**Background**

A toy maker wants a small radio-controlled quadcopter without a camera. It is for beginners who fly indoors and over the lawn in calm, sometimes damp air. They bump into things, break rotors and want to carry on the same afternoon. The maker moulds plastic toys and buys in motors, cells and electronic parts. This is a cheap product, made at 100,000 a year.

**Goals**

- Brisk flying for 0.13 h (just under 8 minutes) on one charge, at an average of 17 W.
- Full-throttle lift of at least 1.5 times the flying weight.
- Radio control out to 50 m.
- The pilot can tell nose from tail in the air, also at dusk.
- The battery is changed without tools, and a broken rotor with one small screwdriver.
- It survives everyday bumps against walls and furniture.

**Constraints**

- Flying mass at most 120 g.
- With the rotors turning it fits in a square of 350 mm. Height at most 55 mm.
- At least 12 mm of free height under the body when it stands, for carpet and short grass.
- It takes the spare cell already in the range: a 3.7 V, 680 mAh lithium-polymer pouch, 43 x 25 x 9 mm and 18 g. Its tail end is taped to 25.8 x 9.3 mm. The leads leave at a tail corner and end in a two-pin JST RCY plug.
- A blocked rotor must lead to all drives being shut off within one second.
- Moulding tools must open straight, without side-moving cores.
- Assembly is by hand, with screwdrivers and small presses.

**Design reasoning**

**Lift from one small cell**

The cell is given, so I start there. It holds 0.68 Ah x 3.7 V = 2.5 Wh. Flying at 17 W for 0.13 h takes 2.2 Wh, or 88% of it, so there is little to waste. I plan for a flying mass of 100 g. That is 0.98 N: 0.245 N per rotor in hover, and 0.37 N at 1.5 times the weight.

The cheapest drive is a rotor straight on a coreless brushed motor of 8.5 x 20 mm. At 2 A such a motor gives 0.68 mN·m/A x (2 - 0.25) A = 1.2 mN·m at about 40,000 rpm. Scaled from the blade I want, that turns a 47 mm rotor, which lifts 0.31 N. Even if the craft came down to 80 g without gears, hovering would take 1.4 A at 3.0 V in each motor, 17 W in all, and leave nothing for brisk flying. Brushless motors would need a three-phase driver each, which a cheap toy can't carry.

So I gear the brushed motor down to a two-blade rotor of 140 mm. At 5,640 rpm (94 turns a second), with a thrust coefficient of 0.115, it lifts 0.115 x 1.2 x 94² x 0.14⁴ = 0.47 N. I estimate its torque at 5.4 mN·m. Through 78/11 = 7.09 to 1 at 85%, the motor must give 0.90 mN·m, which takes 1.6 A. Held to 2 A, it could give 7.2 mN·m at the rotor.

The axes stand on a square of 168 mm. That leaves 28 mm between discs, and the rotors sweep a square of 308 mm.

**Arms that are also legs**

I draw the craft on its back, since the motors, lights and feet all go in from the belly. So z grows from the canopy's crown toward the feet, and thrust points along -z.

With level arms, the same drive units would stand 20 mm higher, with their screw heads at z = -17. The cradle's underside is at z = 33.8, so feet that give 12 mm under it end at 45.8. The height would be 62.8 mm, over the limit, and I'd still need separate legs. Instead the arms slope toward the feet at 18 degrees. The motors stand inside the arm tips with the feet under them, and the height is 47.8 mm.

Hub and arms are one moulding in 30% glass-filled nylon. Screwed-on arms would add four joints that could tilt a rotor. Each arm is a channel 5 mm deep and 7.2 mm wide at its waist, with 1.1 mm walls, open to the belly so that the tool opens straight. Its second moment of area is about 33 mm⁴. With a damp modulus of 5,500 MPa, full thrust bends it 0.47 x 85³ / (3 x 5,500 x 33) = 0.5 mm; I allow 0.6 with the hub's give. Unfilled nylon, far softer when damp, would bend over 2 mm. An open channel is soft in twist, so seven zigzag ribs cross it. A notch in each rib pinches the motor leads.

A polycarbonate cover closes each arm over a strip with four LEDs. The two front covers are clear and the rear ones red, from one tool, and the rotors are black in front and red behind. A tongue, a hook and one screw hold each cover. A rib inside it keeps the motor in its seat, and an elastomer foot snaps into its end.

**Keeping 0.3 mm teeth in mesh**

Module 0.4 would make the wheel 32 mm across and the centres 17.8 mm. Module 0.3 gives a wheel of 23.9 mm over its tips and centres of 13.4 mm, but such teeth forgive only about 0.1 mm. If the bearings sat in one moulding and the motor in another, their joint would add to that error. One moulded pod therefore holds both, and all four pods are alike. Glass-filled nylon keeps the centres when damp.

The pinion is nylon and the wheel acetal, a pair that runs dry. Eleven standard teeth would be undercut, so the pinion has a profile shift of +0.35 and the wheel -0.35. The wheel is pressed on a 3 mm stainless shaft in two 3 x 6 x 2 ball bearings, 8.3 mm from centre to centre. Thrust runs from the wheel's hub through the knurl to the shaft's head, then into a bearing and the pod, and through the pod's screw into the arm. The wheel's spigot has two flats that drive the polypropylene rotor, and one screw holds it on.

The pod's sleeve stands 8.1 mm deep in a socket at the arm's tip. I take a 10 N knock at the rotor, toward the centre, as a working case. It puts about 10 x 29.2 / 8.1 = 36 N on the wall at the socket's mouth, and the pod's screw only stops it sliding out.

Rotors come in two hands. Each blade of the clockwise ones, and each of their arms, carries one moulded pip, the others two.

**Cell, plug and board**

A hinged battery door would be one more piece to lose. The cell instead slides from the tail into a tunnel in the centre frame, which is plain nylon because it includes a sprung catch. Stop and catch stand 43.7 mm apart. A 3 mm foam pad, squeezed to 2, stops rattle. The power socket lies across the tail, tilted by 20 degrees, so its plug pulls out over the rear arm. Pulling it isolates everything, and I fit no switch.

The 40 mm flight board hangs between hub and canopy on four silicone grommets. I estimate that it rides at 290 Hz, under the motors' 500 to 670 Hz. A shunt per motor lets the controller hold 2 A and stop all four after 0.3 s at that limit. Motor plugs have 2 mm pitch and light plugs 1.25 mm, so they can't be swapped. The aerial is a 30 mm wire, a quarter wave at 2.4 GHz. The canopy is vacuum-formed PET of 0.65 mm, lighter than a moulded shell.

**Putting it together**

Pinions go on the motors; bearings, shafts and wheels go into the pods. The board is screwed to the main frame and its power socket laid in the tail. Then come the pods and their screws, and the motors, whose tapered pinions find the mesh. Their leads go into the notches, followed by light strips, covers and feet. The centre frame closes the hub and shuts the power socket in. Canopy, rotors and cell come last. There are 28 screws in all.

**Check against the brief**

- Flying time, 0.13 h at 17 W: not shown yet. It takes 88% of the cell's nominal energy, but at 4.6 A, nearly 7C, the voltage sags and the cell gives less. To be tested by discharging cells at 17 W.
- Lift: 4 x 0.47 N is 1.9 times the weight at 100 g, or 1.8 if it comes out at 105 g. Full speed needs 2.85 V of back-EMF and 0.85 V across the winding, so all 3.7 V. At 1.5 times the weight about 3.2 V is enough at 100 g, but it takes 3.55 V at the 120 g that rotor guards may bring, and under load the cell gives that only while well charged. So the gearing must be worked out again for that mass: 77 to 12 teeth, on the same centres, would need about 3.35 V. Met by calculation with bare rotors; open with guards, since 1.6 times the weight leaves only 6% for an estimated thrust. The thrust is to be tested with guards on, also on a part-used cell.
- Mass: met with bare rotors; 100 g planned, about 105 g by my estimate of the pieces. Guards, gear shields, cover joint and new plug must share the 15 g that are left; to be weighed.
- Swept square: met, 308 mm of 350, or at most 330 mm with guards. Height: met, 47.8 mm of 55.
- Height under the body: met, 14 mm at the cradle's ribs against 12.
- Radio reach, and nose from tail at dusk: to be tested.
- Spare cell: met for size, with 25.8 mm at the taped tail in a tunnel of 26.4; the plug fits but is overloaded. The plug is listed at 3 A and carries 3 A in hover, 4.6 A in brisk flight and over 6 A at full throttle. It will run warm, and it is a wear part. That could burn a child, so cell and craft need a plug listed for at least 9 A (4 x 2 A for the motors, plus the lights); spare cells already sold would need it too.
- Battery without tools, rotor with one screw: met. To carry on the same afternoon, the pilot also needs spare rotors of both hands in the box; none are included yet.
- Blocked rotor: the hardware is there; the firmware is to be written and tested. Driven at under 2 A x 0.53 ohm = 1.1 V, a blocked motor never reaches the 2 A limit, so the firmware needs a lower trip current at low throttle.
- Straight-opening tools: met. The foot's soft barb strips out of its tool.
- Hand assembly: met, with screws, push fits and small presses, once the boards are soldered.
- Cheap: not costed; pieces, tools and assembly have to be priced for 100,000 a year.
- Damp air: allowed for in the arms' stiffness; flight board and light strips still need a protective lacquer, which isn't specified.
- Bumps: not met by my own sum, and still to be tested. I estimate the bare arm's twist stiffness at 400 N·mm/rad, so 10 N across the arm at the rotor, 28 mm off the arm's axis, would twist it some 40 degrees. The cover must be fastened along both edges, so that arm and cover twist as one tube; that joint has to be worked out and may add screws. The rotors have no guards as supplied. They can cut fingers and hurt eyes, so each needs a ring guard as standard, reaching at most 11 mm out from its disc, since the canopy stands close by; at 120 g the lift is 1.6 times the weight, if the cell is well charged. A plain hoop won't do. In polypropylene, with a rim of 4 mm² and six spokes 1.5 mm square, four guards weigh about 11 g, yet I estimate that 0.1 N on the rim tips it by 6 mm, far enough to foul the rotor. A 10 N knock on a guard's rim, some 80 mm off the arm's axis, can twist the arm nearly three times as hard. So the guard's section and fixing, the cover's joint and the pod's socket must be worked out together, within the mass that is left.

Two more points stay. The mesh is open, so it picks up hair and grass and must be brushed clean. Brushing doesn't protect a child's hair, so each pod needs a shield between wheel and rotor, still to be drawn. A motor change means taking off a cover, the canopy and the centre frame, 13 screws in all.

The model that follows still has bare rotors, open arms, open gears and the 3 A plug. All four hold up its release. The plug also needs your word, since it changes your spare cell.

design.py (build123d, millimetres) builds the pieces and their assembly, and ends with product, the parts list, where each made piece names the folder of its shop programs. Its other words: bodies: what moves as one, the first standing still; joins: how the copies of a body hold; joints: a tree, each at 0 in the pose drawn; after: joints that move first; holds_by: the pair that keeps a setting, or hand, or load; stops: copies that meet at the end of a range; couples: gears, screws, belts and cables; cables: drawn only; order: each copy with the way it comes from, and how far; show: about six seconds of the product at work; comes_out: pulls right out; limbs: a latch, tab or flap that bends as part of its piece; yearly: how many are made in a year; spec: the ratings, loads, sizes and flows of such a product; drives: what moves each axis; balances: it walks, flies, swims or balances. Part 1 of 2:

FILE: design.py
"""Geared toy quadcopter, lying on its canopy: +z is the belly, +y the nose, and thrust points along -z."""

import functools
import math

from build123d import *


# Layout
ARM_ANGLES = (45, 135, 225, 315)  # front left, front right, rear right, rear left
ROTOR_ANGLES = (-58, 60, -61, 65)
HANDS = (1, -1, 1, -1)  # each rotor's sense about +z
PIPS = {1: 1, -1: 2}
AXIS_R = 118.8  # centre to each rotor axis
WALL, INSIDE_R = 1.1, 0.5

# Self-tapping screws: pilot, clearance hole and boss
PILOT_16, CLEAR_16, BOSS_16 = 1.25, 1.9, 3.6
PILOT_14, CLEAR_14, BOSS_14 = 1.1, 1.7, 3.0

# Gearing, with teeth long and deep enough to run at centres 0.1 short or long
MODULE, PINION_TEETH, GEAR_TEETH, SHIFT, DEDENDUM, ROOT_ROUND = 0.3, 11, 78, 0.35, 1.5, 0.08
PINION_ADDENDUM, GEAR_ADDENDUM, GEAR_THINNING = 1.05, 1.15, 0.07
CENTRES = MODULE * (PINION_TEETH + GEAR_TEETH) / 2 + 0.05
RATIO = GEAR_TEETH / PINION_TEETH
MOTOR_R = AXIS_R - CENTRES

# Rim: the face on which centre frame and light covers meet the main frame
RIM_Z, RIM_TIP_Z, LOBE_R, ARM_BEND_R, ARM_SLOPE = 18, 37.8, 34, 70, 18
BEND_END_R = LOBE_R + ARM_BEND_R * math.sin(math.radians(ARM_SLOPE))
BEND_END_Z = RIM_Z + ARM_BEND_R * (1 - math.cos(math.radians(ARM_SLOPE)))
SLOPE_END_R = BEND_END_R + (RIM_TIP_Z - BEND_END_Z) / math.tan(math.radians(ARM_SLOPE))

# Arms: (radius, half width, height of the light cover)
ARM_ROWS = ((20, 12.3, 3.9), (26, 9.9, 3.9), (32, 7.7, 3.9), (38, 6.1, 3.8), (44, 5, 3.7), (50, 4.4, 3.6), (56, 4.1, 3.4), (62, 3.9, 3.2),
            (68, 3.8, 3), (74, 3.7, 2.9), (80, 3.7, 2.9), (86, 3.6, 2.9), (92, 3.6, 2.9), (98, 3.6, 2.9), (104, 3.6, 2.9))
ARM_DEPTH, ARM_DRAFT, ARM_CORNER = 5, 3, 1.7  # deep enough that full thrust bends a damp arm only 0.6 mm
BRACE_RS, BRACE_T, BRACE_ANGLE, BRACE_SINK = (50, 55.5, 60.5, 65.5, 70.5, 84.5, 89.5), 0.9, 45, 1.6  # zigzag ribs against twist, sunk under the rim
NOTCH_W, NOTCH_DEPTH = 1.5, 1.3  # a notch in each rib pinches the two motor leads
COLLAR_D, COLLAR_Z, COLLAR_GAP, COLLAR_PLAY = 12.9, 27.4, 6.7, 0.1  # the socket for the pod's sleeve and fin
POD_SCREW_R, POD_PAD_Z, POD_SEAT_Z = 97.4, 30.4, 32
MARK_D, MARK_H, MARK_PITCH, ARM_MARK_R, ROTOR_MARK_R = 1.2, 0.3, 2.4, 86, 10  # one pip on clockwise rotors and their arms, two on the others
COVER_SCREW_R, COVER_BOSS_Z, COVER_SEAT_Z = 77.5, 23, 30

# Main frame's hub
HUB_W, HUB_L, HUB_Z = 46.4, 53, 12.7
FRAME_SCREWS = [(sx * x, sy * y) for x, y in ((24.5, 16.2), (14.3, 23.6)) for sx in (1, -1) for sy in (1, -1)]
CANOPY_SCREWS = [(sx * 10, sy * 25) for sx in (1, -1) for sy in (1, -1)]
POST_Z, POST_D = 6, 3.4
LEAD_WINDOW_R, LEAD_WINDOW_L, LEAD_WINDOW_W = 22, 18, 8
SIDE_WINDOW_X, SIDE_WINDOW_W, SIDE_WINDOW_L = 19.9, 2.4, 16
HUB_WINDOW_D = 17
RAIL_X, RAIL_L, RAIL_Z = 9.6, 16, 20.1  # rails that back the cell against its pad
SKIRT_X, SKIRT_L, SKIRT_Z = 22, 22, 8.4  # skirts that back the canopy's sides
TAIL_W, TAIL_Y, TAIL_Z = 15, -35.5, 10
TRAY_X, TRAY_POCKETS, TRAY_STOP_X, TRAY_PLAY = (0, 11), ((1.1, 4.9), (6, 9.9)), (13.9, 15.7), 0.05  # the power socket's seat: from x, to x
KEEPER_XS, KEEPER_LAP = (7, 12.4), 1.2  # two fingers of the centre frame shut the socket in

# Centre frame
DECK_Z, RIDGE_Z = 20.3, 22
DECK_OUTLINE = ((0, 26.1), (14.5, 26.1), (20.5, 29.2), (29.4, 19.8), (22.8, 6.3), (22.8, 0))
RIDGE_OUTLINE = ((14, 0), (14, 20.2), (20.4, 26.6), (26.4, 20.6), (22.2, 16.4), (22.2, 0))
RIDGE_HOLLOW = ((16.2, 0), (16.2, 19.4), (20.4, 23.6), (23.4, 20.6), (20.4, 17.6), (20.4, 0))
SLOT_X, SLOT_W = 19.1, 2.6
SLOTS = ((1, 4, 16.5), (1, -15.5, -2.6), (-1, 10, 16.5), (-1, -15.5, -8.6))  # side, from y, to y
SERVICE_WINDOW = (-18.3, 0.4, 4.2, 14)  # x, y, width, length
CRADLE_W, CRADLE_L, CRADLE_Z, CRADLE_DRAFT, CRADLE_MOUTH = 26.4, 29, 31.3, 4, 1.6
CRADLE_WINDOW_X, CRADLE_WINDOW_W, CRADLE_WINDOW_L = 8.6, 7.2, 21
CRADLE_PAD_Y, CRADLE_PAD_W, CRADLE_PAD_L, CRADLE_PAD_H, GATE_PIP_D = 9.8, 7, 5.6, 0.5, 2.2
CRADLE_RIB_W, STRAP_RIB_H, KEEL_RIB_H, EYE_X, EYE_Y, EYE_R = 0.8, 1.4, 0.8, 7, 11, 2
NOSE_LIP_W, NOSE_LIP_Y, NOSE_LUG_Y, NOSE_LUG_R = 28, 27.4, 26.6, 2
CATCH_ROOT_X, CATCH_END_X, CATCH_Y, CATCH_W, CATCH_T, CATCH_SLOT = 11.5, -8, -22, 4, 1.6, 1  # a sprung tongue in the deck behind the cell
BARB_L, BARB_H, CATCH_TRAVEL = 4.5, 2.2, 9  # its barb reaches past the cell's rounded edge, and is pressed down by so many degrees to free it

# Battery and its plug
BATTERY_W, BATTERY_L, BATTERY_H, BATTERY_FRONT = 25, 43, 9, 21
BATTERY_PLAY = 0.7  # ahead of the cell, so that the barb also rises behind the longest one
PAD_W, PAD_L, PAD_T, PAD_CORNER = 9, 24, 3, 1.5  # squeezed by a third by the cell
PLUG_Y, PLUG_Z, PLUG_TILT, PLUG_END_X = -30.8, 16.8, 20, -13  # the plug rises over the rear arm, so that it pulls straight out
SOCKET_L, SOCKET_W, SOCKET_H, SOCKET_NOSE_L, SOCKET_BODY_W = 14.5, 3.8, 6.2, 5.5, 4.8
PLUG_W, PLUG_H, PLUG_IN, PLUG_PITCH = 2.7, 5.2, 6, 2.5  # JST RCY
PLUG_WAY = 22  # until the plug is clear of the cell's way; its lead allows 30
SHRINK_L, SHRINK_T, PLUG_GRIP = 4.2, 0.4, 0.03

# Light cover and foot
COVER_WALL, COVER_INSET, COVER_DRAFT, COVER_CORNER = 1.05, 0.4, 11, 1.6
CAP_D, CAP_TOP_D, CAP_Z, CAP_R, FOOT_R = 11.5, 10.2, 44, MOTOR_R - 0.1, MOTOR_R - 0.6
HOOD_ROWS = ((95.5, 3.9, 3.8), (99, 3.9, 4), (103, 4.1, 4.2))  # radius, half width, height
PANEL_ROWS = ((39, 3.2, 0.5), (45, 2.2, 0.5), (52, 1.6, 0.45), (59, 1.2, 0.35), (66, 1, 0.2))  # radius, half width, rise
TONGUE_R, TONGUE_W, TONGUE_T, HOOK_W, HOOK_OUT = 32.2, 9.4, 1, 2.6, 0.9
COVER_SLIDE = 1.25  # unscrewed, a cover slides inward off its hook and tilts out from under the centre frame
COVER_ROOT_R = LOBE_R + COVER_SLIDE + 0.25
FOOT_D, FOOT_H = 8.4, 3.8
STEM_D, BARB_D, BARB_LAND, STEM_L = 3.2, 4.6, 0.9, 3.4

# Light strip
STRIP_R, STRIP_Z, STRIP_TILT, STRIP_T = 37.5, 17, 15.2, 0.8
STRIP_OUTLINE = ((0, 4.1), (7.5, 3), (16.5, 2.1), (55.5, 2.1))  # along, half width
STRIP_PEG, STRIP_PIN, STRIP_HOLE, PEG_D = 6, 9, 1.7, 1.3
STRIP_SCREW = (COVER_SCREW_R - STRIP_R) / math.cos(math.radians(STRIP_TILT)) + STRIP_T / 2 * math.tan(math.radians(STRIP_TILT))
STRIP_PADS, STRIP_LEDS = ((1.6, -2.6), (1.6, -0.6)), (15, 25, 35, 51)

# Pod, about the rotor axis
RING_R, RING_BORE_R, RING_LIP_R, RING_Z, SPOKE_Z, RING_TOP_Z = 14.5, 13.3, 11.5, 14.4, 17.7, 19
SPOKE_ANGLES, SPOKE_W, SPOKE_RISE = (0, 54, -54, 110, -110), 1.2, 2
TOWER_D, TOWER_Z, TOWER_TOP_Z = 8, SPOKE_Z, 28
TOWER_BORE = 5.1
GUARD_POST_Y, GUARD_POST_D = 5.2, 2.9
SLEEVE_D, SLEEVE_TOP_Z, SLEEVE_DRAFT = 10.4, 35.5, 0.8
SLEEVE_FLOOR_Z, PINION_HOLE = 16.9, 5.6
WEB_Y, WEB_W, WEB_Z = 2.35, 1.3, 21
BLEND_OUTLINE = ((-8.6, 10.9), (-16, 4.6), (-13, 4.6), (-11.7, 6.3))  # the ring runs out into the motor sleeve
LATCH_X, LATCH_L, LATCH_Z = -6.65, 1.7, 42.4
FIN_W, FIN_Z, FIN_DRAFT = 3.4, 21, 1

# Drive
MOTOR_D, MOTOR_L, MOTOR_Z, MOTOR_SHAFT_D, MOTOR_SHAFT_L, MOTOR_SEAT_L, MOTOR_PLAY = 8.5, 20, 17.8, 1, 4, 1.6, 0.2
BEARING_BORE, BEARING_D, BEARING_H, INNER_RING_D = 3, 6, 2, 3.9  # MR63
CRUSH_RIBS, CRUSH_RIB_R, SEAT_PLAY = 6, 0.35, 0.1  # sharp ribs in seats that are otherwise loose
MOTOR_CRUSH = 0.1  # the ribs guide the motor, and grip it only once its teeth are in mesh; a push on the pinion frees it
BEARING_CRUSH = 0.06  # the ribs only centre the bearings, which are shut in between shoulder, head and gear
BEARING_ZS = (TOWER_Z, TOWER_TOP_Z - BEARING_H)
JOURNAL_D, END_FLOAT = 2.99, 0.2
SHAFT_HEAD_D, SHAFT_HEAD_H, KNURL_D, KNURL_GRIP, SHAFT_END_Z = 3.9, 0.9, 2.2, 0.1, 9.8  # the steel runs on into the rotor's hub
GEAR_Z, GEAR_H, GEAR_WEB, GEAR_RIM_R, GEAR_HUB_D, GEAR_FILLET, GEAR_LEAD_IN = 14.6, 1.9, 0.9, 10.2, 5.2, 0.35, 0.3
GEAR_HOLES, GEAR_HOLE_D, GEAR_HOLE_R = 6, 4.2, 6.7
SPIGOT_D, SPIGOT_FLATS, SPIGOT_Z, SPIGOT_L, SPIGOT_DRAFT = 4.8, 4, 5.3, 7.9, 0.6
PINION_Z, PINION_H, PINION_BORE = 14.2, 3, 0.97
PINION_NOSE_L, PINION_NOSE_SHARE = 1.2, 0.7  # the teeth taper to a nose that turns the pinion into mesh

# Rotor: the blade's middle surface is BLADE_Z - slope * y + BLADE_CAMBER * y * y
ROTOR_D = 140
ROTOR_HUB_D, ROTOR_HUB_Z, ROTOR_HUB_TOP_Z = 7.2, 4.1, 13
RELIEF_L, RELIEF_W, RELIEF_DEPTH = 4.6, 1.7, 0.5  # in the socket's floor, so that the rotor seats beside the gate's stub on the spigot, either way round
BLADE_Z, BLADE_CAMBER, BLADE_EDGE, BLADE_ROUND, TIP_CORNER = 6.3, 0.013, 0.8, 0.3, 3.5  # an edge thicker than a sharp aerofoil's
BLADE_OUTLINE = ((1, 2.6), (9, 4.7), (69.5, 5.5), (69, -4.7), (15.5, -12.7), (4.5, -2.6), (1, -2.6))
BLADE_ROWS = ((0, 0, -13, 1.5), (8, 0.22, -14, 1.5), (16, 0.27, -14, 1.35), (24, 0.26, -13, 1.25), (32, 0.24, -12, 1.2), (40, 0.22, -11, 1.1),
              (48, 0.2, -9.5, 1.05), (56, 0.19, -8.5, 1), (64, 0.18, -7, 0.95), (72, 0.17, -6, 0.95))  # radius, slope, trailing limit, thickness

# Flight board and its plugs
BOARD_W, BOARD_CORNER_R, BOARD_T = 40, 21, 1
BOARD_SCREWS = ((16, 0), (-16, 0), (2.5, 16), (0, -16))  # the nose screw is off centre, so the board fits one way only
BOARD_HOLE, BOARD_PIN_D, BOARD_PIN_L, FLANGE_D = 4.4, 3.2, 4.6, 5  # each screw's flange seats on a pin, and the board floats half way along it
BOARD_Z = HUB_Z - (BOARD_PIN_L + BOARD_T) / 2
GROMMET_D, GROMMET_H, GROMMET_BORE, GROMMET_FLANGE_T = 5.6, 5, 3.4, 0.5
# Side-entry headers: place across the arm, pitch, socket (length, width, height), plug (length, width, height), depth of the plug in the socket
MOTOR_JACK = (2, 2, (7.6, 5.9, 4.8), (6.85, 4.7, 3.4), 4.85)  # JST PH
LIGHT_JACK = (-4.2, 1.25, (5.5, 4.25, 3.4), (4, 3.2, 2.2), 3)  # Molex PicoBlade
POWER_PADS = ((1.5, -9.6), (-3.1, -9.6))
AERIAL_PAD, AERIAL_D, AERIAL_L, AERIAL_BEND, AERIAL_REACH = (-4, 17.6), 0.8, 30, 2.4, 12.4  # a quarter wave at 2.44 GHz

# Canopy
CANOPY_RIM_Z, CANOPY_T = 12.4, 0.65
CANOPY_OUTLINE = ((0, 42.5), (8, 41.6), (15, 38.6), (20, 33), (23.2, 22), (24.5, 6), (24.5, -8), (23.2, -22), (20.8, -31), (17, -35.6), (12.8, -37), (7.5, -40.4), (0, -42))
CANOPY_ROWS = ((0, 0.2, 0.14), (0.5, 0.46, 0.33), (1.6, 0.67, 0.54), (3.4, 0.84, 0.73), (5.6, 0.925, 0.86), (8, 0.965, 0.94), (10.4, 0.988, 0.98), (CANOPY_RIM_Z, 1, 1))  # z, share of width and length
DIMPLE_D, DIMPLE_DRAFT = 4.4, 28


def tan(degrees):
    return math.tan(math.radians(degrees))


def rim_z(r):
    if r < BEND_END_R:
        return RIM_Z + ARM_BEND_R - math.sqrt(ARM_BEND_R**2 - max(r - LOBE_R, 0) ** 2)
    return BEND_END_Z + (r - BEND_END_R) * tan(ARM_SLOPE)


def arm_locations():
    return [Rot(0, 0, angle) for angle in ARM_ANGLES]


def post(x, y, z0, z1, d0, d1=None):
    """An upright cylinder, or a cone from d0 at z0 to d1 at z1."""
    where = Plane(origin=(x, y, z0))
    if d1 is None:
        return Solid.make_cylinder(d0 / 2, z1 - z0, where)
    return Solid.make_cone(d0 / 2, d1 / 2, z1 - z0, where)


def frustum(x, y, z0, z1, lower, upper):
    """An upright block whose (length, width) changes from lower at z0 to upper at z1."""
    with BuildPart() as block:
        for z, size in ((z0, lower), (z1, upper)):
            with BuildSketch(Plane(origin=(x, y, z))):
                Rectangle(*size)
        loft(ruled=True)
    return block.part


def turned(points):
    """The solid of revolution of a (radius, z) outline."""
    with BuildPart() as body:
        with BuildSketch(Plane.XZ):
            Polygon(*points, align=None)
        revolve(axis=Axis.Z)
    return body.part


def mirrored_outline(quarter, both=True):
    """A face from the points of one quarter: mirrored front to back and, if both, left to right."""
    half = [*quarter, *((x, -y) for x, y in reversed(quarter) if y)]
    points = half + [(-x, y) for x, y in reversed(half) if x] if both else half
    return Face(Wire.make_polygon([p for p in reversed(points) if p[0] and p[1]]))


@functools.cache
def over_arm():
    """All that lies on the belly side of the rim, for the two arms along x."""
    with BuildPart() as room:
        with BuildSketch(Plane.XZ):
            with BuildLine():
                Line((-LOBE_R, RIM_Z), (LOBE_R, RIM_Z))
                for side in (1, -1):
                    TangentArc((side * LOBE_R, RIM_Z), (side * BEND_END_R, BEND_END_Z), tangent=(side, 0))
                    Polyline((side * BEND_END_R, BEND_END_Z), (side * SLOPE_END_R, RIM_TIP_Z), (side * 160, RIM_TIP_Z), (side * 160, 80), (0, 80))
            make_face()
        extrude(amount=170, both=True)
    return room.part


@functools.cache
def over_rim():
    """The same for all four arms."""
    with BuildPart() as room:
        add(over_arm().rotate(Axis.Z, ARM_ANGLES[0]))
        add(over_arm().rotate(Axis.Z, ARM_ANGLES[1]), mode=Mode.INTERSECT)
    return room.part


def arm_section(r, half, reach, draft, corner, inset):
    """A trough across the arm: half wide at the rim, closed at reach above (+) or below (-) it, and running on past it."""
    half, reach, corner = half - inset, reach - math.copysign(inset, reach), corner - inset
    past, z = -math.copysign(1.2 + inset, reach), rim_z(r)
    wide, narrow = half + abs(past) * tan(draft), half - abs(reach) * tan(draft)
    face = Face(Wire.make_polygon([(r, -wide, z + past), (r, -narrow, z + reach), (r, narrow, z + reach), (r, wide, z + past)]))
    return face.fillet_2d(corner, [v for v in face.vertices() if abs(v.Z - z - reach) < 1e-6])


@functools.cache
def arm_body(inset=0.0):
    with BuildPart() as arm:
        loft([arm_section(r, half, -ARM_DEPTH, ARM_DRAFT, ARM_CORNER, inset) for r, half, _ in ARM_ROWS])
    return arm.part


def hub_body(inset=0.0):
    lean, top = 2 * tan(ARM_DRAFT), RIM_Z + 1 + 2 * inset
    size = lambda z: (HUB_W - 2 * inset + lean * (z - RIM_Z), HUB_L - 2 * inset + lean * (z - RIM_Z))
    with BuildPart() as hub:
        add(frustum(0, 0, HUB_Z + inset, top, size(HUB_Z + inset), size(top)))
        fillet(hub.edges().group_by(Axis.Z)[0], INSIDE_R + WALL - inset)
    return hub.part


def plug_place():
    """The power socket's mouth; its x runs into the socket."""
    return Pos(0, PLUG_Y, PLUG_Z) * Rot(0, PLUG_TILT, 0)


def over_socket(height, end=40):
    """What lies higher than this over the power socket's axis, as far along it as end."""
    return plug_place() * Solid.make_box(40 + end, 30, 30, Plane(origin=(-40, -15, height)))


def well(xs, ys, lean):
    """An upright block through the tail, true to size at the rim and narrower by lean at the canopy posts' ends."""
    size = (xs[1] - xs[0], ys[1] - ys[0])
    return frustum(sum(xs) / 2, sum(ys) / 2, POST_Z, RIM_Z + 1, [v - lean for v in size], size)


def tail_body():
    """The tail clip, before the socket's seat is cut: a sloping tray, an end stop and a curved back wall."""
    hub, front = 0.9 - HUB_L / 2, PLUG_Y - SOCKET_W / 2 - 0.15
    with BuildPart() as tail:
        add(well(TRAY_X, (PLUG_Y - SOCKET_BODY_W / 2, hub), 0.3))
        add(over_socket(-SOCKET_H / 2 - WALL), mode=Mode.INTERSECT)
        add(well(TRAY_STOP_X, (PLUG_Y + SOCKET_BODY_W / 2 - KEEPER_LAP, hub), 0.3).split(Plane.XY.offset(HUB_Z - 0.6)))
        for z, less in ((TAIL_Z, 0.2), (RIM_Z + 1, 0)):
            half, back = TAIL_W / 2 - less, front - WALL - 0.3 + less
            with BuildSketch(Plane.XY.offset(z)):
                with BuildLine():
                    Polyline((-half, back), (-half, front - less / 2), (half, front - less / 2), (half, back))
                    ThreePointArc((half, back), (0, TAIL_Y + less), (-half, back))
                make_face()
        loft(ruled=True)
    return tail.part


def socket_seat():
    """The room over the tray's floor. The socket's body lies between a shoulder, which takes the pull on the plug, and the end stop."""
    sides = lambda width: (PLUG_Y - width / 2 - TRAY_PLAY - 0.1, PLUG_Y + width / 2 + TRAY_PLAY + 0.1)
    shoulder, end = ((plug_place() * Pos(x, 0, z)).position.X for x, z in ((SOCKET_NOSE_L, -SOCKET_H / 2), (SOCKET_L, SOCKET_H / 2)))
    with BuildPart() as seat:
        add(well((TRAY_X[0] - 1, shoulder + 1), sides(SOCKET_W), 0.3))
        add(well((shoulder - TRAY_PLAY - 0.1, end + 0.2), sides(SOCKET_BODY_W), 0.3))
        add([well(xs, (PLUG_Y, -HUB_L / 2 - 0.5), 0.3) for xs in TRAY_POCKETS])
        add(over_socket(-SOCKET_H / 2, SOCKET_L + TRAY_PLAY), mode=Mode.INTERSECT)
    return seat.part


def strip_plane():
    return Plane(origin=(STRIP_R, 0, STRIP_Z), x_dir=(1, 0, tan(STRIP_TILT)), z_dir=(-tan(STRIP_TILT), 0, 1))


def strip_slab(z0, z1):
    """What lies between two heights over the light strip's underside."""
    return strip_plane().location * Solid.make_box(70, 12, z1 - z0, Plane(origin=(-5, -6, z0)))


def fin_body(grown, z0, z1):
    """The pod's fin between two heights, grown all round."""
    with BuildPart() as fin:
        for z in (z0, z1):
            with BuildSketch(Plane.XY.offset(z)):
                SlotCenterPoint(((POD_SCREW_R + MOTOR_R) / 2, 0), (POD_SCREW_R, 0), FIN_W + 2 * grown + 2 * (POD_PAD_Z - z) * tan(FIN_DRAFT))
        loft(ruled=True)
    return fin.part


def arm_braces():
    """Zigzag ribs across one arm's channel, each notched for the motor leads."""
    with BuildPart() as braces:
        for n, r in enumerate(BRACE_RS):
            z = rim_z(r) - BRACE_SINK
            with Locations(Pos(r, 0, z) * Rot(0, 0, BRACE_ANGLE * (-1) ** n)):
                add(frustum(0, 0, -ARM_DEPTH, 2, (14, BRACE_T + 0.1), (14, BRACE_T - 0.1)))
        add(arm_body(WALL / 2), mode=Mode.INTERSECT)
        add(Pos(0, 0, -BRACE_SINK) * over_arm(), mode=Mode.SUBTRACT)
        for r in BRACE_RS:
            z = rim_z(r) - BRACE_SINK
            add(frustum(r, 0, z - NOTCH_DEPTH, z + 1, (4.4, NOTCH_W), (4.4, NOTCH_W + 0.5)), mode=Mode.SUBTRACT)
    return braces.part


def arm_fittings():
    """The seats of one arm: the strip's peg and boss, and the block over the pod's fin."""
    peg = strip_plane().from_local_coords((STRIP_PEG, 0, STRIP_T / 2))
    with BuildPart() as fittings:
        add(post(peg.X, 0, rim_z(peg.X) - ARM_DEPTH + 0.5, peg.Z + 1, 2.6, 2.4))
        add(post(COVER_SCREW_R, 0, COVER_BOSS_Z, COVER_SEAT_Z, BOSS_14))
        add(strip_slab(0, 4), mode=Mode.SUBTRACT)
        add(post(peg.X, 0, peg.Z - 1, peg.Z + 0.7, PEG_D))
        with BuildSketch(Plane.XY.offset(COLLAR_Z)):
            SlotCenterPoint((POD_SCREW_R + 1.5, 0), (POD_SCREW_R, 0), FIN_W + 2 * WALL + 0.3)
        extrude(amount=POD_SEAT_Z - COLLAR_Z)
    return fittings.part


def pod_socket():
    """The room for the pod's sleeve, fin and ribs at an arm's tip, with a lead-in."""
    bore = lambda z: (sleeve_d(z) + COLLAR_PLAY) / 2
    with BuildPart() as room:
        with Locations((MOTOR_R, 0, 0)):
            add(turned([(0, COLLAR_Z - 0.3), (bore(COLLAR_Z) + 0.4, COLLAR_Z - 0.3), (bore(COLLAR_Z + 0.3), COLLAR_Z + 0.3), (bore(RIM_TIP_Z + 1), RIM_TIP_Z + 1), (0, RIM_TIP_Z + 1)]))
        add(fin_body(COLLAR_PLAY / 2, COLLAR_Z - 0.3, POD_PAD_Z))
        add(frustum(MOTOR_R + 5, 0, COLLAR_Z - 1, RIM_TIP_Z + 1, (6, COLLAR_GAP + 0.3), (6, COLLAR_GAP)))
    return room.part


@functools.cache
def make_main_frame():
    with BuildPart() as frame:
        add(hub_body())
        with Locations(*arm_locations()):
            add(arm_body())
            add(post(MOTOR_R, 0, COLLAR_Z, RIM_TIP_Z + 1, COLLAR_D - 0.2, COLLAR_D))
        add(hub_body(WALL), mode=Mode.SUBTRACT)
        with Locations(*arm_locations()):
            add(arm_body(WALL), mode=Mode.SUBTRACT)
        # Windows for the leads, and to save weight
        with BuildSketch(Plane.XY.offset(HUB_Z - 1)):
            with PolarLocations(LEAD_WINDOW_R, 4, ARM_ANGLES[0]):
                RectangleRounded(LEAD_WINDOW_L, LEAD_WINDOW_W, 1.5)
            with Locations((SIDE_WINDOW_X, 0), (-SIDE_WINDOW_X, 0)):
                RectangleRounded(SIDE_WINDOW_W, SIDE_WINDOW_L, 1)
            Circle(HUB_WINDOW_D / 2)
        extrude(amount=3, mode=Mode.SUBTRACT)
        # Bosses and the tail clip
        add([post(x, y, HUB_Z + 0.8, RIM_Z + 1, BOSS_16 + 0.8) for x, y in FRAME_SCREWS])
        add([post(x, y, HUB_Z - BOARD_PIN_L, HUB_Z, BOARD_PIN_D - 0.1, BOARD_PIN_D) for x, y in BOARD_SCREWS])
        add([frustum(side * SKIRT_X, 0, SKIRT_Z, HUB_Z + WALL, (0.85, SKIRT_L - 1), (1.2, SKIRT_L)) for side in (1, -1)])
        add([post(x, y, POST_Z, RIM_Z + 1, POST_D, POST_D + 0.5) for x, y in CANOPY_SCREWS])
        add(tail_body())
        add(socket_seat(), mode=Mode.SUBTRACT)
        add(over_rim(), mode=Mode.SUBTRACT)
        add([frustum(side * RAIL_X, 0, HUB_Z + WALL, RAIL_Z, (1.05, RAIL_L), (0.85, RAIL_L - 2)) for side in (1, -1)])
        with Locations(*arm_locations()):
            add(arm_fittings())
            add(arm_braces())
        for place, hand in zip(arm_locations(), HANDS):
            marks = [ARM_MARK_R + n * MARK_PITCH for n in range(PIPS[hand])]
            add([place * post(r, 0, rim_z(r) - ARM_DEPTH - MARK_H, rim_z(r) - ARM_DEPTH + WALL / 2, MARK_D) for r in marks])
        # The pods' sockets, and the screw holes
        with Locations(*arm_locations()):
            add(pod_socket(), mode=Mode.SUBTRACT)
            add(post(COVER_SCREW_R, 0, COVER_BOSS_Z, COVER_SEAT_Z, PILOT_14), mode=Mode.SUBTRACT)
            add(post(POD_SCREW_R, 0, POD_PAD_Z, POD_SEAT_Z, CLEAR_16), mode=Mode.SUBTRACT)
        add([post(x, y, HUB_Z - BOARD_PIN_L, RIM_Z, PILOT_16) for x, y in (*FRAME_SCREWS, *BOARD_SCREWS)], mode=Mode.SUBTRACT)
        for x, y in CANOPY_SCREWS:
            add([post(x, y, POST_Z, POST_Z + 5, PILOT_14), post(x, y, POST_Z + 5, RIM_Z, 1.5, 1.7)], mode=Mode.SUBTRACT)
    return frame.part


def cradle_room(grown=0.0, longer=0.0):
    """The battery's tunnel, from under the deck to the straps; grown by a wall it is the cradle's outside."""
    low, width, length = RIM_Z - 1, CRADLE_W + 2 * grown, CRADLE_L + longer
    rise = CRADLE_Z + grown - low
    with BuildPart() as room:
        add(frustum(0, 0, low, CRADLE_Z + grown, (width + 0.3, length + 2 * rise * tan(CRADLE_DRAFT)), (width, length)))
        fillet(room.edges().group_by(Axis.Z)[-1].filter_by(Axis.Y), INSIDE_R + grown / 2)
    return room.part


@functools.cache
def deck_outline(inset=0.0):
    with BuildSketch() as outline:
        add(mirrored_outline(DECK_OUTLINE))
        Circle(LOBE_R, mode=Mode.INTERSECT)
        if inset:
            offset(amount=-inset, kind=Kind.INTERSECTION)
    return outline.sketch


def nose_lip():
    with BuildSketch() as lip:
        with Locations((0, NOSE_LIP_Y - 1)):
            Rectangle(NOSE_LIP_W, 2)
        with Locations([(x, NOSE_LUG_Y) for x, y in CANOPY_SCREWS if y > 0]):
            Circle(NOSE_LUG_R)
    return lip.sketch


def cell_barb():
    """The barb on the deck's tongue: square toward the cell, with a ramp for its way in."""
    face, back = BATTERY_FRONT - BATTERY_L, CATCH_Y - CATCH_W / 2
    with BuildPart() as barb:
        with BuildSketch(Plane.YZ.offset(CATCH_END_X)):
            Polygon((back, DECK_Z), (face, DECK_Z), (face, DECK_Z + BARB_H), (face - 0.3, DECK_Z + BARB_H), align=None)
        extrude(amount=BARB_L, dir=(1, 0, 0))
    return barb.part


def socket_keepers():
    """Two fingers that reach from the deck's edge down on to the power socket."""
    root, knee, tip = 0.5 - DECK_OUTLINE[0][1], -HUB_L / 2 - 0.8, PLUG_Y + SOCKET_BODY_W / 2 - KEEPER_LAP
    with BuildPart() as keepers:
        with BuildSketch(*(Plane.YZ.offset(x) for x in KEEPER_XS)):
            Polygon((tip, HUB_Z), (knee, HUB_Z), (knee, RIM_Z), (root, RIM_Z), (root, DECK_Z - 0.5), (tip, DECK_Z - 1.3), align=None)
        extrude(amount=WALL / 2, both=True)
        add(over_socket(SOCKET_H / 2), mode=Mode.INTERSECT)
    return keepers.part


@functools.cache
def make_centre_frame():
    top = CRADLE_Z + WALL
    with BuildPart() as frame:
        extrude(deck_outline().moved(Pos(0, 0, RIM_Z)), DECK_Z - RIM_Z, dir=(0, 0, 1))
        chamfer(frame.edges().group_by(Axis.Z)[-1], 0.4)
        for turn in (0, 180):
            extrude(mirrored_outline(RIDGE_OUTLINE, False).moved(Pos(0, 0, DECK_Z - 0.3) * Rot(0, 0, turn)), RIDGE_Z - DECK_Z + 0.3, dir=(0, 0, 1), taper=22)
        extrude(deck_outline(WALL).moved(Pos(0, 0, RIM_Z)), DECK_Z - WALL - RIM_Z, dir=(0, 0, 1), mode=Mode.SUBTRACT)
        for turn in (0, 180):
            extrude(mirrored_outline(RIDGE_HOLLOW, False).moved(Pos(0, 0, RIM_Z) * Rot(0, 0, turn)), RIDGE_Z - WALL - RIM_Z, dir=(0, 0, 1), mode=Mode.SUBTRACT)
        # Cradle: two straps and a keel over a window in the deck
        add(cradle_room(WALL).split(Plane.XY.offset(DECK_Z - WALL)))
        add(cradle_room(longer=CRADLE_MOUTH), mode=Mode.SUBTRACT)
        with BuildSketch(Plane.XY.offset(top)):
            with GridLocations(2 * EYE_X, 2 * EYE_Y, 2, 2):
                Circle(EYE_R)
                Circle(EYE_R - CRADLE_RIB_W, mode=Mode.SUBTRACT)
            Rectangle(CRADLE_W, 2 * EYE_Y, mode=Mode.SUBTRACT)
            with GridLocations(0, 2 * CRADLE_PAD_Y, 1, 2):
                RectangleRounded(CRADLE_PAD_W, CRADLE_PAD_L, 0.6)
        extrude(amount=CRADLE_PAD_H)
        with BuildSketch(Plane.XY.offset(top)):
            with GridLocations(2 * CRADLE_WINDOW_X - CRADLE_WINDOW_W - CRADLE_RIB_W - 0.2, 0, 2, 1):
                Rectangle(CRADLE_RIB_W, CRADLE_L - 1.2)
        extrude(amount=KEEL_RIB_H)
        with BuildSketch(Plane.XY.offset(top)):
            with GridLocations(0, CRADLE_L - 1.2, 1, 2):
                Rectangle(CRADLE_W, CRADLE_RIB_W)
            Circle(GATE_PIP_D / 2)
        extrude(amount=STRAP_RIB_H)
        with BuildSketch(Plane.XY.offset(CRADLE_Z)):
            with GridLocations(2 * CRADLE_WINDOW_X, 0, 2, 1):
                RectangleRounded(CRADLE_WINDOW_W, CRADLE_WINDOW_L, 1.2)
        extrude(amount=WALL, mode=Mode.SUBTRACT)
        add(frustum(0, BATTERY_FRONT + BATTERY_PLAY + 0.6, DECK_Z, DECK_Z + 3.5, (16, 1.2), (15.6, 1)))  # the battery's stop
        # The nose lip with its two lugs, the cell's catch and the socket's keepers
        extrude(nose_lip().moved(Pos(0, 0, DECK_Z - WALL)), WALL, dir=(0, 0, 1))
        with BuildSketch(Plane.XY.offset(DECK_Z - WALL)):
            with Locations((CATCH_ROOT_X, CATCH_Y)):
                Rectangle(CATCH_ROOT_X - CATCH_END_X + CATCH_SLOT, CATCH_W + 2 * CATCH_SLOT, align=(Align.MAX, Align.CENTER))
        extrude(amount=WALL, mode=Mode.SUBTRACT)
        with BuildSketch(Plane.XY.offset(DECK_Z)):
            with Locations((CATCH_END_X, CATCH_Y)):
                Rectangle(CATCH_ROOT_X + CATCH_T - CATCH_END_X, CATCH_W, align=(Align.MIN, Align.CENTER))
        extrude(amount=-CATCH_T)
        add(cell_barb())
        add(socket_keepers())
        # Slots in the side rails
        with BuildSketch(Plane.XY.offset(RIM_Z)):
            for side, y0, y1 in SLOTS:
                with Locations((side * SLOT_X, (y0 + y1) / 2)):
                    RectangleRounded(SLOT_W, y1 - y0, 1)
            with Locations(SERVICE_WINDOW[:2]):
                RectangleRounded(*SERVICE_WINDOW[2:], 0.6)
            with Locations((SLOT_X + 0.5, 0.6)):
                Circle(0.7)
        extrude(amount=RIDGE_Z - RIM_Z, mode=Mode.SUBTRACT)
        # Notches for the covers' tongues, and screw bosses
        with BuildSketch(Plane.XY.offset(RIM_Z)):
            with PolarLocations(LOBE_R - 0.5, 4, ARM_ANGLES[0]):
                Rectangle(4, TONGUE_W + 0.6)
        extrude(amount=DECK_Z - WALL - RIM_Z, mode=Mode.SUBTRACT)
        add([post(x, y, RIM_Z, DECK_Z, BOSS_16 + 0.2) for x, y in FRAME_SCREWS])
        add([post(x, y, RIM_Z, DECK_Z, CLEAR_16) for x, y in FRAME_SCREWS], mode=Mode.SUBTRACT)
    return frame.part


def cover_body(inset=0.0):
    """The light cover's outside, or with an inset the room in it; both run past the rim."""
    with BuildPart() as body:
        loft([arm_section(r, half - COVER_INSET, high, COVER_DRAFT, COVER_CORNER, inset) for r, half, high in ARM_ROWS[2:]])
        add(post(0, 0, RIM_Z - 4, RIDGE_Z + 2, 2 * (COVER_ROOT_R + inset), 2 * (COVER_ROOT_R + inset + 0.5)), mode=Mode.SUBTRACT)
        loft([arm_section(r + inset, half, high, COVER_DRAFT - 4, COVER_CORNER + 0.3, inset) for r, half, high in HOOD_ROWS])
        with BuildPart() as cap:
            add(post(CAP_R, 0, RIM_TIP_Z - 3.5 - inset, CAP_Z - inset, CAP_D + 0.7 - 1.85 * inset, CAP_TOP_D - 1.9 * inset))
            fillet(cap.edges().group_by(Axis.Z)[-1], max(0.9 - inset, 0.3))
    return body.part


def panel_body():
    """The tapered panel that stands out along the cover's root."""
    height = lambda r: next(a[2] + (b[2] - a[2]) * (r - a[0]) / (b[0] - a[0]) for a, b in zip(ARM_ROWS, ARM_ROWS[1:]) if r <= b[0])
    faces = []
    for r, half, rise in PANEL_ROWS:
        z = rim_z(r) + height(r)
        faces.append(Face(Wire.make_polygon([(r, -half - 0.2, z - 0.6), (r, 0.3 - half, z + rise), (r, half - 0.3, z + rise), (r, half + 0.2, z - 0.6)])))
    with BuildPart() as panel:
        loft(faces)
    return panel.part


@functools.cache
def make_light_cover():
    hook_r = AXIS_R + LATCH_X - LATCH_L / 2 + HOOK_OUT
    with BuildPart() as cover:
        add(cover_body())
        add(panel_body())
        with BuildPart() as hook:
            add(frustum(hook_r - 2, 0, RIM_TIP_Z - 1, LATCH_Z - 0.2, (4.2, HOOK_W + 0.2), (4, HOOK_W)))
            chamfer(hook.edges().group_by(Axis.Z)[-1].sort_by(Axis.X)[-1], 0.3)
        add(cover_body(COVER_WALL), mode=Mode.SUBTRACT)
        add(frustum(MOTOR_R + 3.6, 0, MOTOR_Z + MOTOR_L + MOTOR_PLAY, CAP_Z - 0.6, (2, 1), (2.2, 1.2)))  # keeps the motor in its seat
        add(frustum((TONGUE_R + COVER_ROOT_R + 0.6) / 2, 0, RIM_Z - 1, RIM_Z + TONGUE_T, *[(COVER_ROOT_R + 0.6 - TONGUE_R, TONGUE_W)] * 2))
        add(over_arm(), mode=Mode.INTERSECT)
        # A pin and the sunk screw seat bear on the strip
        pin = strip_plane().from_local_coords((STRIP_PIN, 0, STRIP_T))
        add(post(pin.X, 0, pin.Z - 1, pin.Z + 2.6, 1.3, 1.4).cut(strip_slab(-3, STRIP_T + 0.02)))
        add(post(COVER_SCREW_R, 0, COVER_BOSS_Z + 2, COVER_SEAT_Z + 3, 4.7, 5).intersect(strip_slab(STRIP_T, STRIP_T + 2.1)))
        add(post(COVER_SCREW_R, 0, COVER_SEAT_Z, COVER_SEAT_Z + 4, 2.9, 3.1), mode=Mode.SUBTRACT)
        add(post(COVER_SCREW_R, 0, COVER_BOSS_Z, COVER_SEAT_Z, CLEAR_14), mode=Mode.SUBTRACT)
        add(post(FOOT_R, 0, CAP_Z - 2, CAP_Z, STEM_D), mode=Mode.SUBTRACT)
    return cover.part


def make_foot():
    with BuildPart() as foot:
        with BuildSketch(Plane.XZ):
            with BuildLine():
                Polyline((FOOT_D / 2, 0), (STEM_D / 2, 0), (STEM_D / 2, -COVER_WALL), (BARB_D / 2, -COVER_WALL), (BARB_D / 2, -COVER_WALL - BARB_LAND), (STEM_D / 2 - 0.3, -STEM_L), (0, -STEM_L), (0, FOOT_H))
                TangentArc((0, FOOT_H), (FOOT_D / 2, 0), tangent=(1, 0))
            make_face()
        revolve(axis=Axis.Z)
    return foot.part


def make_light_strip():
    with BuildPart() as strip:
        with BuildSketch():
            Polygon(*[(x, -y) for x, y in STRIP_OUTLINE], *reversed(STRIP_OUTLINE), align=None)
            with Locations((STRIP_PEG, 0), (STRIP_SCREW, 0)):
                Circle(STRIP_HOLE / 2, mode=Mode.SUBTRACT)
        extrude(amount=STRIP_T)
    return strip.part


def sleeve_d(z):
    return SLEEVE_D + 2 * (SLEEVE_TOP_Z - z) * tan(SLEEVE_DRAFT)


def under_pod():
    """What lies below the pod's lower edge, which rises along the fin."""
    start, end = -CENTRES - 5.4, POD_SCREW_R - AXIS_R - FIN_W / 2 - 0.4
    with BuildPart() as below:
        with BuildSketch(Plane.XZ):
            Polygon((-40, 0), (40, 0), (40, RING_Z), (start, RING_Z), (end, FIN_Z), (-40, FIN_Z), align=None)
        extrude(amount=40, both=True)
    return below.part


def latch_slot():
    """The way between the pod's two ribs, from the gear's room up to the latch bar."""
    with BuildPart() as slot:
        for z, x0, x1, width in ((RING_Z, -7.95, -4.9, 2 * WEB_Y - WEB_W + 0.1), (LATCH_Z, LATCH_X - LATCH_L / 2 - 0.1, LATCH_X + LATCH_L / 2 + 0.1, 2 * WEB_Y - WEB_W - 0.45)):
            with BuildSketch(Plane(origin=((x0 + x1) / 2, 0, z))):
                Rectangle(x1 - x0, width)
        loft(ruled=True)
    return slot.part


def crush_ribs(d, rows):
    """Sharp ribs round a seat for diameter d; rows give, at each z, how tight they are on the diameter."""
    with BuildPart() as rib:
        for z, tight in rows:
            with BuildSketch(Plane.XY.offset(z)):
                RegularPolygon(CRUSH_RIB_R + tight / 2, 4)
        loft(ruled=True)
    with BuildPart() as ribs:
        with PolarLocations(d / 2 + CRUSH_RIB_R, CRUSH_RIBS, 30):
            add(rib.part)
    return ribs.part


@functools.cache
def make_pod():
    screw_x, rib_w = POD_SCREW_R - AXIS_R, 2 * WEB_Y + WEB_W
    with BuildPart() as pod:
        # Ring guard
        with BuildSketch(Plane.XZ) as ring:
            Polygon((RING_BORE_R, RING_Z), (RING_R, RING_Z), (RING_R - 0.25, RING_TOP_Z), (RING_LIP_R + 0.1, RING_TOP_Z), (RING_LIP_R, SPOKE_Z), (RING_BORE_R - 0.15, SPOKE_Z), align=None)
            fillet(ring.vertices().group_by(Axis.Y)[-1].sort_by(Axis.X)[-1], 2.2)
            fillet(ring.vertices().filter_by_position(Axis.Y, SPOKE_Z - 0.01, SPOKE_Z + 0.01).sort_by(Axis.X)[-1], 1)
        revolve(axis=Axis.Z)
        # Motor sleeve, with the fin that carries the arm
        add(post(-CENTRES, 0, RING_Z, SLEEVE_TOP_Z, sleeve_d(RING_Z), SLEEVE_D))
        add(Pos(-AXIS_R, 0, 0) * fin_body(0, RING_Z, POD_PAD_Z))
        with BuildSketch(Plane.XY.offset(RING_Z)):
            Polygon(*BLEND_OUTLINE, align=None)
            mirror(about=Plane.XZ)
        extrude(amount=SLEEVE_FLOOR_Z - RING_Z)
        add([post(0, 0, RING_Z, SLEEVE_FLOOR_Z, 2 * RING_BORE_R, 2 * RING_BORE_R - 0.2), post(-CENTRES, 0, RING_Z, SLEEVE_FLOOR_Z, MOTOR_D + 0.3, MOTOR_D + 0.1)], mode=Mode.SUBTRACT)
        # Bearing tower, posts for rotor guards, spokes and webs
        add(post(0, 0, TOWER_Z, TOWER_TOP_Z, TOWER_D + 0.35, TOWER_D))
        add([post(0, side * GUARD_POST_Y, SPOKE_Z, TOWER_TOP_Z, GUARD_POST_D + 0.3, GUARD_POST_D) for side in (1, -1)])
        for angle in SPOKE_ANGLES:
            add(spoke().rotate(Axis.Z, angle))
        add([frustum(-6.2, side * WEB_Y, SPOKE_Z, WEB_Z, (8, WEB_W + 0.7), (8, WEB_W + 0.5)) for side in (1, -1)])
        # Two ribs that rise to the latch bar for the light cover
        add(frustum(-8, 0, SPOKE_Z, SLEEVE_TOP_Z, (5.4, rib_w + 0.8), (4.9, rib_w + 0.3)))
        add(frustum(LATCH_X, 0, SLEEVE_TOP_Z, CAP_Z, (LATCH_L + 0.3, rib_w + 0.3), (LATCH_L, rib_w)))
        add(latch_slot(), mode=Mode.SUBTRACT)
        add(frustum(-5.6, 0, SPOKE_Z, LATCH_Z, (2.2, 2 * WEB_Y - WEB_W), (0.6, 2 * WEB_Y - WEB_W - 0.45)), mode=Mode.SUBTRACT)
        # Motor seat, bearing seats and screw holes
        seat, bearing = (MOTOR_D + SEAT_PLAY) / 2, (BEARING_D + SEAT_PLAY) / 2
        with Locations((-CENTRES, 0, 0)):
            add(turned([(0, RING_Z), (PINION_HOLE / 2, RING_Z), (PINION_HOLE / 2, MOTOR_Z), (seat - 0.03, MOTOR_Z), (seat + 0.1, SLEEVE_TOP_Z - 0.4), (seat + 0.3, SLEEVE_TOP_Z), (0, SLEEVE_TOP_Z)]), mode=Mode.SUBTRACT)
            add(crush_ribs(MOTOR_D, ((MOTOR_Z, MOTOR_CRUSH), (MOTOR_Z + MOTOR_SEAT_L, MOTOR_CRUSH), (MOTOR_Z + MOTOR_SEAT_L + 0.6, 0), (SLEEVE_TOP_Z - 1.5, 0), (SLEEVE_TOP_Z - 0.5, -0.5))))
        add(turned([(0, TOWER_Z), (bearing + 0.2, TOWER_Z), (bearing + 0.02, TOWER_Z + 0.3), (bearing, TOWER_Z + BEARING_H), (TOWER_BORE / 2, TOWER_Z + BEARING_H), (TOWER_BORE / 2 + 0.1, BEARING_ZS[1]),
                    (bearing, BEARING_ZS[1]), (bearing + 0.02, TOWER_TOP_Z - 0.3), (bearing + 0.2, TOWER_TOP_Z), (0, TOWER_TOP_Z)]), mode=Mode.SUBTRACT)
        for floor, way in ((TOWER_Z + BEARING_H, -1), (BEARING_ZS[1], 1)):
            add(crush_ribs(BEARING_D, ((floor, BEARING_CRUSH), (floor + way * (BEARING_H - 0.6), BEARING_CRUSH), (floor + way * (BEARING_H - 0.1), -0.5))))
        for y in (GUARD_POST_Y, -GUARD_POST_Y):
            add([post(0, y, TOWER_TOP_Z - 4, TOWER_TOP_Z, PILOT_14), post(0, y, SPOKE_Z, TOWER_TOP_Z - 4.9, 1.6, 1.4)], mode=Mode.SUBTRACT)
        add([post(screw_x, 0, POD_PAD_Z - 5, POD_PAD_Z, PILOT_16), post(screw_x, 0, RING_Z, POD_PAD_Z - 6, 2.1, 1.8)], mode=Mode.SUBTRACT)
        add(under_pod(), mode=Mode.SUBTRACT)
    return pod.part


def spoke():
    with BuildPart() as rib:
        for x, rise in ((TOWER_D / 2 - 0.6, SPOKE_RISE), (RING_LIP_R + 0.5, -0.1)):
            with BuildSketch(Plane.YZ.offset(x)):
                Polygon((-SPOKE_W / 2, SPOKE_Z), (SPOKE_W / 2, SPOKE_Z), (SPOKE_W / 2 - 0.1, RING_TOP_Z + rise), (0.1 - SPOKE_W / 2, RING_TOP_Z + rise), align=None)
        loft(ruled=True)
    return rib.part


def gear_outline(teeth, shift, addendum, thinning=0.0):
    """Involute teeth, 20 degrees, with rounded roots and one tooth on +x."""
    pressure, pitch = math.radians(20), MODULE * teeth / 2
    base, tip, root = pitch * math.cos(pressure), pitch + MODULE * (addendum + shift), pitch - MODULE * (DEDENDUM - shift)
    involute = lambda a: math.tan(a) - a
    thick = MODULE * (math.pi / 2 + 2 * shift * math.tan(pressure)) - thinning
    half = lambda r: thick / 2 / pitch + involute(pressure) - involute(math.acos(min(base / r, 1)))
    foot, edges = root + ROOT_ROUND, []
    start = max(base, foot)
    flank = (start, start + (tip - start) * 0.45, tip)
    for k in range(teeth):
        at = lambda r, side, tooth=k: Vector(r, 0).rotate(Axis.Z, 360 * tooth / teeth + side * math.degrees(half(r)))
        edges += [Edge.make_three_point_arc(*(at(r, side) for r in flank)) for side in (-1, 1)]
        edges += [Edge.make_line(at(tip, -1), at(tip, 1)), Edge.make_three_point_arc(at(foot, 1), at(root, 0, k + 0.5), at(foot, -1, k + 1))]
        if foot < base:
            edges += [Edge.make_line(at(foot, side), at(base, side)) for side in (-1, 1)]
    return Face(Wire(edges))


def spigot_body(play=0.0):
    """The gear's spigot with its two flats, or with play the rotor's socket for it."""
    d, flats, less = SPIGOT_D + play, SPIGOT_FLATS + play, 2 * SPIGOT_L * tan(SPIGOT_DRAFT)
    with BuildPart() as spigot:
        add(post(0, 0, SPIGOT_Z, SPIGOT_Z + SPIGOT_L, d - less, d))
        add(frustum(0, 0, SPIGOT_Z, SPIGOT_Z + SPIGOT_L, (d + 1, flats - less), (d + 1, flats)), mode=Mode.INTERSECT)
    return spigot.part


@functools.cache
def make_main_gear():
    shoulder, nose, bore = SPIGOT_Z + SPIGOT_L, TOWER_Z - END_FLOAT, KNURL_D - KNURL_GRIP
    with BuildPart() as gear:
        extrude(gear_outline(GEAR_TEETH, -SHIFT, GEAR_ADDENDUM, GEAR_THINNING).moved(Pos(0, 0, GEAR_Z)), GEAR_H, dir=(0, 0, 1))
        tip, top = MODULE * (GEAR_TEETH / 2 + GEAR_ADDENDUM - SHIFT), GEAR_Z + GEAR_H
        add(turned([(tip + GEAR_LEAD_IN, top - 2 * GEAR_LEAD_IN), (tip + GEAR_LEAD_IN, top + GEAR_LEAD_IN), (tip - 2 * GEAR_LEAD_IN, top + GEAR_LEAD_IN)]), mode=Mode.SUBTRACT)
        recess = (GEAR_H - GEAR_WEB) / 2
        add([post(0, 0, z, z + recess, 2 * GEAR_RIM_R) for z in (GEAR_Z, GEAR_Z + GEAR_H - recess)], mode=Mode.SUBTRACT)
        add(turned([(0, shoulder), (GEAR_HUB_D / 2 - 0.08, shoulder), (GEAR_HUB_D / 2, GEAR_Z + GEAR_H / 2), (GEAR_HUB_D / 2 - 0.05, nose - 0.8), (INNER_RING_D / 2, nose - 0.4), (INNER_RING_D / 2, nose), (0, nose)]))
        fillet(gear.edges().filter_by(GeomType.CIRCLE).filter_by_position(Axis.Z, GEAR_Z + recess - 0.01, GEAR_Z + recess + 0.01), GEAR_FILLET)
        fillet(gear.edges().filter_by(GeomType.CIRCLE).filter_by_position(Axis.Z, GEAR_Z + GEAR_H - recess - 0.01, GEAR_Z + GEAR_H - recess + 0.01), GEAR_FILLET)
        add(spigot_body())
        chamfer(gear.edges().group_by(Axis.Z)[0], 0.3)
        with BuildSketch(Plane.XY.offset(GEAR_Z)):
            with PolarLocations(GEAR_HOLE_R, GEAR_HOLES):
                Circle(GEAR_HOLE_D / 2)
        extrude(amount=GEAR_H, mode=Mode.SUBTRACT)
        add([post(0, 0, SHAFT_END_Z - 0.3, nose, bore), post(0, 0, nose - 0.3, nose, bore, bore + 0.3), post(0, 0, SPIGOT_Z, SHAFT_END_Z, PILOT_16)], mode=Mode.SUBTRACT)
    return gear.part

def make_pinion():
    """It is pressed on until the motor's shaft meets the floor of its bore."""
    teeth = gear_outline(PINION_TEETH, SHIFT, PINION_ADDENDUM)
    with BuildPart() as pinion:
        extrude(teeth.moved(Pos(0, 0, PINION_Z)), PINION_H, dir=(0, 0, 1))
        loft([teeth.scale(PINION_NOSE_SHARE, about=(0, 0, 0)).moved(Pos(0, 0, PINION_Z - PINION_NOSE_L)), teeth.moved(Pos(0, 0, PINION_Z))], ruled=True)
        add(post(0, 0, MOTOR_Z - MOTOR_SHAFT_L, PINION_Z + PINION_H, PINION_BORE), mode=Mode.SUBTRACT)
        add(post(0, 0, PINION_Z + PINION_H - 0.3, PINION_Z + PINION_H, PINION_BORE, PINION_BORE + 0.3), mode=Mode.SUBTRACT)
    return pinion.part


def shaft_profile(stock=0.0):
    """(radius, z) of the rotor shaft, with grinding stock. The bearing under the head is pressed on and locates it; the other slides on the journal."""
    step, seat, top = TOWER_Z - END_FLOAT, BEARING_BORE / 2 + stock, TOWER_TOP_Z + SHAFT_HEAD_H
    journal = seat if stock else JOURNAL_D / 2
    return [(0, SHAFT_END_Z), (KNURL_D / 2 - 0.2, SHAFT_END_Z), (KNURL_D / 2, SHAFT_END_Z + 0.4), (KNURL_D / 2, step), (BEARING_BORE / 2 - 0.15, step), (journal, step + 0.3), (journal, BEARING_ZS[1] - 0.3),
            (seat, BEARING_ZS[1]), (seat, TOWER_TOP_Z), (SHAFT_HEAD_D / 2, TOWER_TOP_Z), (SHAFT_HEAD_D / 2, top - 0.3), (SHAFT_HEAD_D / 2 - 0.3, top), (0, top)]


def make_rotor_shaft():
    with BuildPart() as shaft:
        with BuildSketch(Plane.XZ):
            Polygon(*shaft_profile(), align=None)
        revolve(axis=Axis.Z)
    return shaft.part


def blade_curve(x, slope, y0, y1, lift=0.0, bulge=0.0):
    """The blade's middle surface across it at x, lifted, and bulged between its ends."""
    z = lambda y: BLADE_Z - slope * y + BLADE_CAMBER * y * y + lift
    middle = (y0 + y1) / 2
    return Edge.make_bezier((x, y0, z(y0)), (x, middle, 2 * (z(middle) + bulge) - (z(y0) + z(y1)) / 2), (x, y1, z(y1)))


def blade():
    sections = []
    for x, slope, back, thick in BLADE_ROWS:
        faces = [blade_curve(x, slope, back, 6.5, side * BLADE_EDGE / 2, side * (thick - BLADE_EDGE) / 2) for side in (1, -1)]
        sections.append(Face(Wire([faces[0], Edge.make_line(faces[0] @ 1, faces[1] @ 1), faces[1], Edge.make_line(faces[1] @ 0, faces[0] @ 0)])))
    with BuildPart() as part:
        loft(sections)
        with BuildSketch() as plan:
            with BuildLine():
                Polyline(*BLADE_OUTLINE[3:], *BLADE_OUTLINE[:3])
                ThreePointArc(BLADE_OUTLINE[2], (ROTOR_D / 2, 1.5), BLADE_OUTLINE[3])
            make_face()
            fillet(plan.vertices().sort_by(Axis.X)[-2:], TIP_CORNER)
            fillet(plan.vertices().sort_by(Axis.Y)[0], 1.5)
        extrude(amount=RING_Z + 2, dir=(0, 0, 1), mode=Mode.INTERSECT)
        fillet([edge for face in part.faces().sort_by(SortBy.AREA)[-2:] for edge in face.edges() if edge.center().X > BLADE_OUTLINE[0][0] + 0.1], BLADE_ROUND)
    return part.part


@functools.cache
def rotor_body(pips):
    """A rotor that turns clockwise seen from above in flight, with so many pips on the back of each blade."""
    hub = ROTOR_HUB_D / 2
    with BuildPart() as rotor:
        add(turned([(0, ROTOR_HUB_Z), (hub - 0.6, ROTOR_HUB_Z), (hub - 0.05, ROTOR_HUB_Z + 0.6), (hub, BLADE_Z + 0.2), (hub - 0.1, ROTOR_HUB_TOP_Z), (0, ROTOR_HUB_TOP_Z)]))
        with PolarLocations(0, 2):
            add(blade())
            add([post(ROTOR_MARK_R + n * MARK_PITCH, 0, BLADE_Z - 0.7 - MARK_H, BLADE_Z, MARK_D) for n in range(pips)])
        add(spigot_body(0.1), mode=Mode.SUBTRACT)
        with BuildSketch(Plane.XY.offset(SPIGOT_Z)):
            SlotOverall(RELIEF_L, RELIEF_W)
        extrude(amount=-RELIEF_DEPTH, taper=3, mode=Mode.SUBTRACT)
        add(post(0, 0, ROTOR_HUB_Z, SPIGOT_Z, CLEAR_16), mode=Mode.SUBTRACT)
    return rotor.part


def make_rotor_cw():
    with BuildPart() as rotor:
        add(rotor_body(PIPS[1]))
    return rotor.part


def make_rotor_ccw():
    with BuildPart() as rotor:
        add(rotor_body(PIPS[-1]))
        mirror(about=Plane.XZ, mode=Mode.REPLACE)
    return rotor.part


def canopy_body(inset=0.0):
    """The canopy's outside, or with an inset the room in it, which runs past the rim."""
    points = [*CANOPY_OUTLINE, *((-x, y) for x, y in reversed(CANOPY_OUTLINE[1:-1]))]
    width, length = max(x for x, _ in points), max(y for _, y in points)
    sections = []
    for z, across, along in CANOPY_ROWS:
        z += inset * (1 - z / CANOPY_RIM_Z) + (0.05 if inset and z == CANOPY_RIM_Z else 0)
        ring = [Vector(x * across * (1 - inset / width), y * along * (1 - inset / length), z) for x, y in points]
        sections.append(Face(Wire([Edge.make_spline(ring, periodic=True, parameters=canopy_steps(points))])))
    with BuildPart() as body:
        loft(sections)
        floor, d = POST_Z - CANOPY_T + inset, DIMPLE_D + 1.2 * inset
        add([post(x, y, -1, floor, d + 2 * (floor + 1) * tan(DIMPLE_DRAFT), d) for x, y in CANOPY_SCREWS], mode=Mode.SUBTRACT)
    return body.part


def canopy_steps(points):
    steps = [0.0]
    for a, b in zip(points, [*points[1:], points[0]]):
        steps.append(steps[-1] + math.dist(a, b))
    return steps


@functools.cache
def make_canopy():
    with BuildPart() as canopy:
        add(canopy_body())
        add(canopy_body(CANOPY_T), mode=Mode.SUBTRACT)
        add([post(x, y, POST_Z - 1, POST_Z + 0.5, CLEAR_14) for x, y in CANOPY_SCREWS], mode=Mode.SUBTRACT)
    return canopy.part


def board_outline():
    """The flight board's corners: a square, cut off toward each arm."""
    half, cut = BOARD_W / 2, BOARD_CORNER_R * math.sqrt(2) - BOARD_W / 2
    return [(half, -cut), (half, cut), (cut, half), (-cut, half), (-half, cut), (-half, -cut), (-cut, -half), (cut, -half)]


def make_flight_board():
    """Its parts face the canopy, so it is fitted upside down."""
    with BuildPart() as board:
        with BuildSketch():
            Polygon(*board_outline(), align=None)
            with Locations([(x, -y) for x, y in BOARD_SCREWS]):
                Circle(BOARD_HOLE / 2, mode=Mode.SUBTRACT)
        extrude(amount=BOARD_T)
    return board.part


def make_battery_pad():
    with BuildPart() as pad:
        with BuildSketch():
            RectangleRounded(PAD_W, PAD_L, PAD_CORNER)
        extrude(amount=PAD_T)
    return pad.part
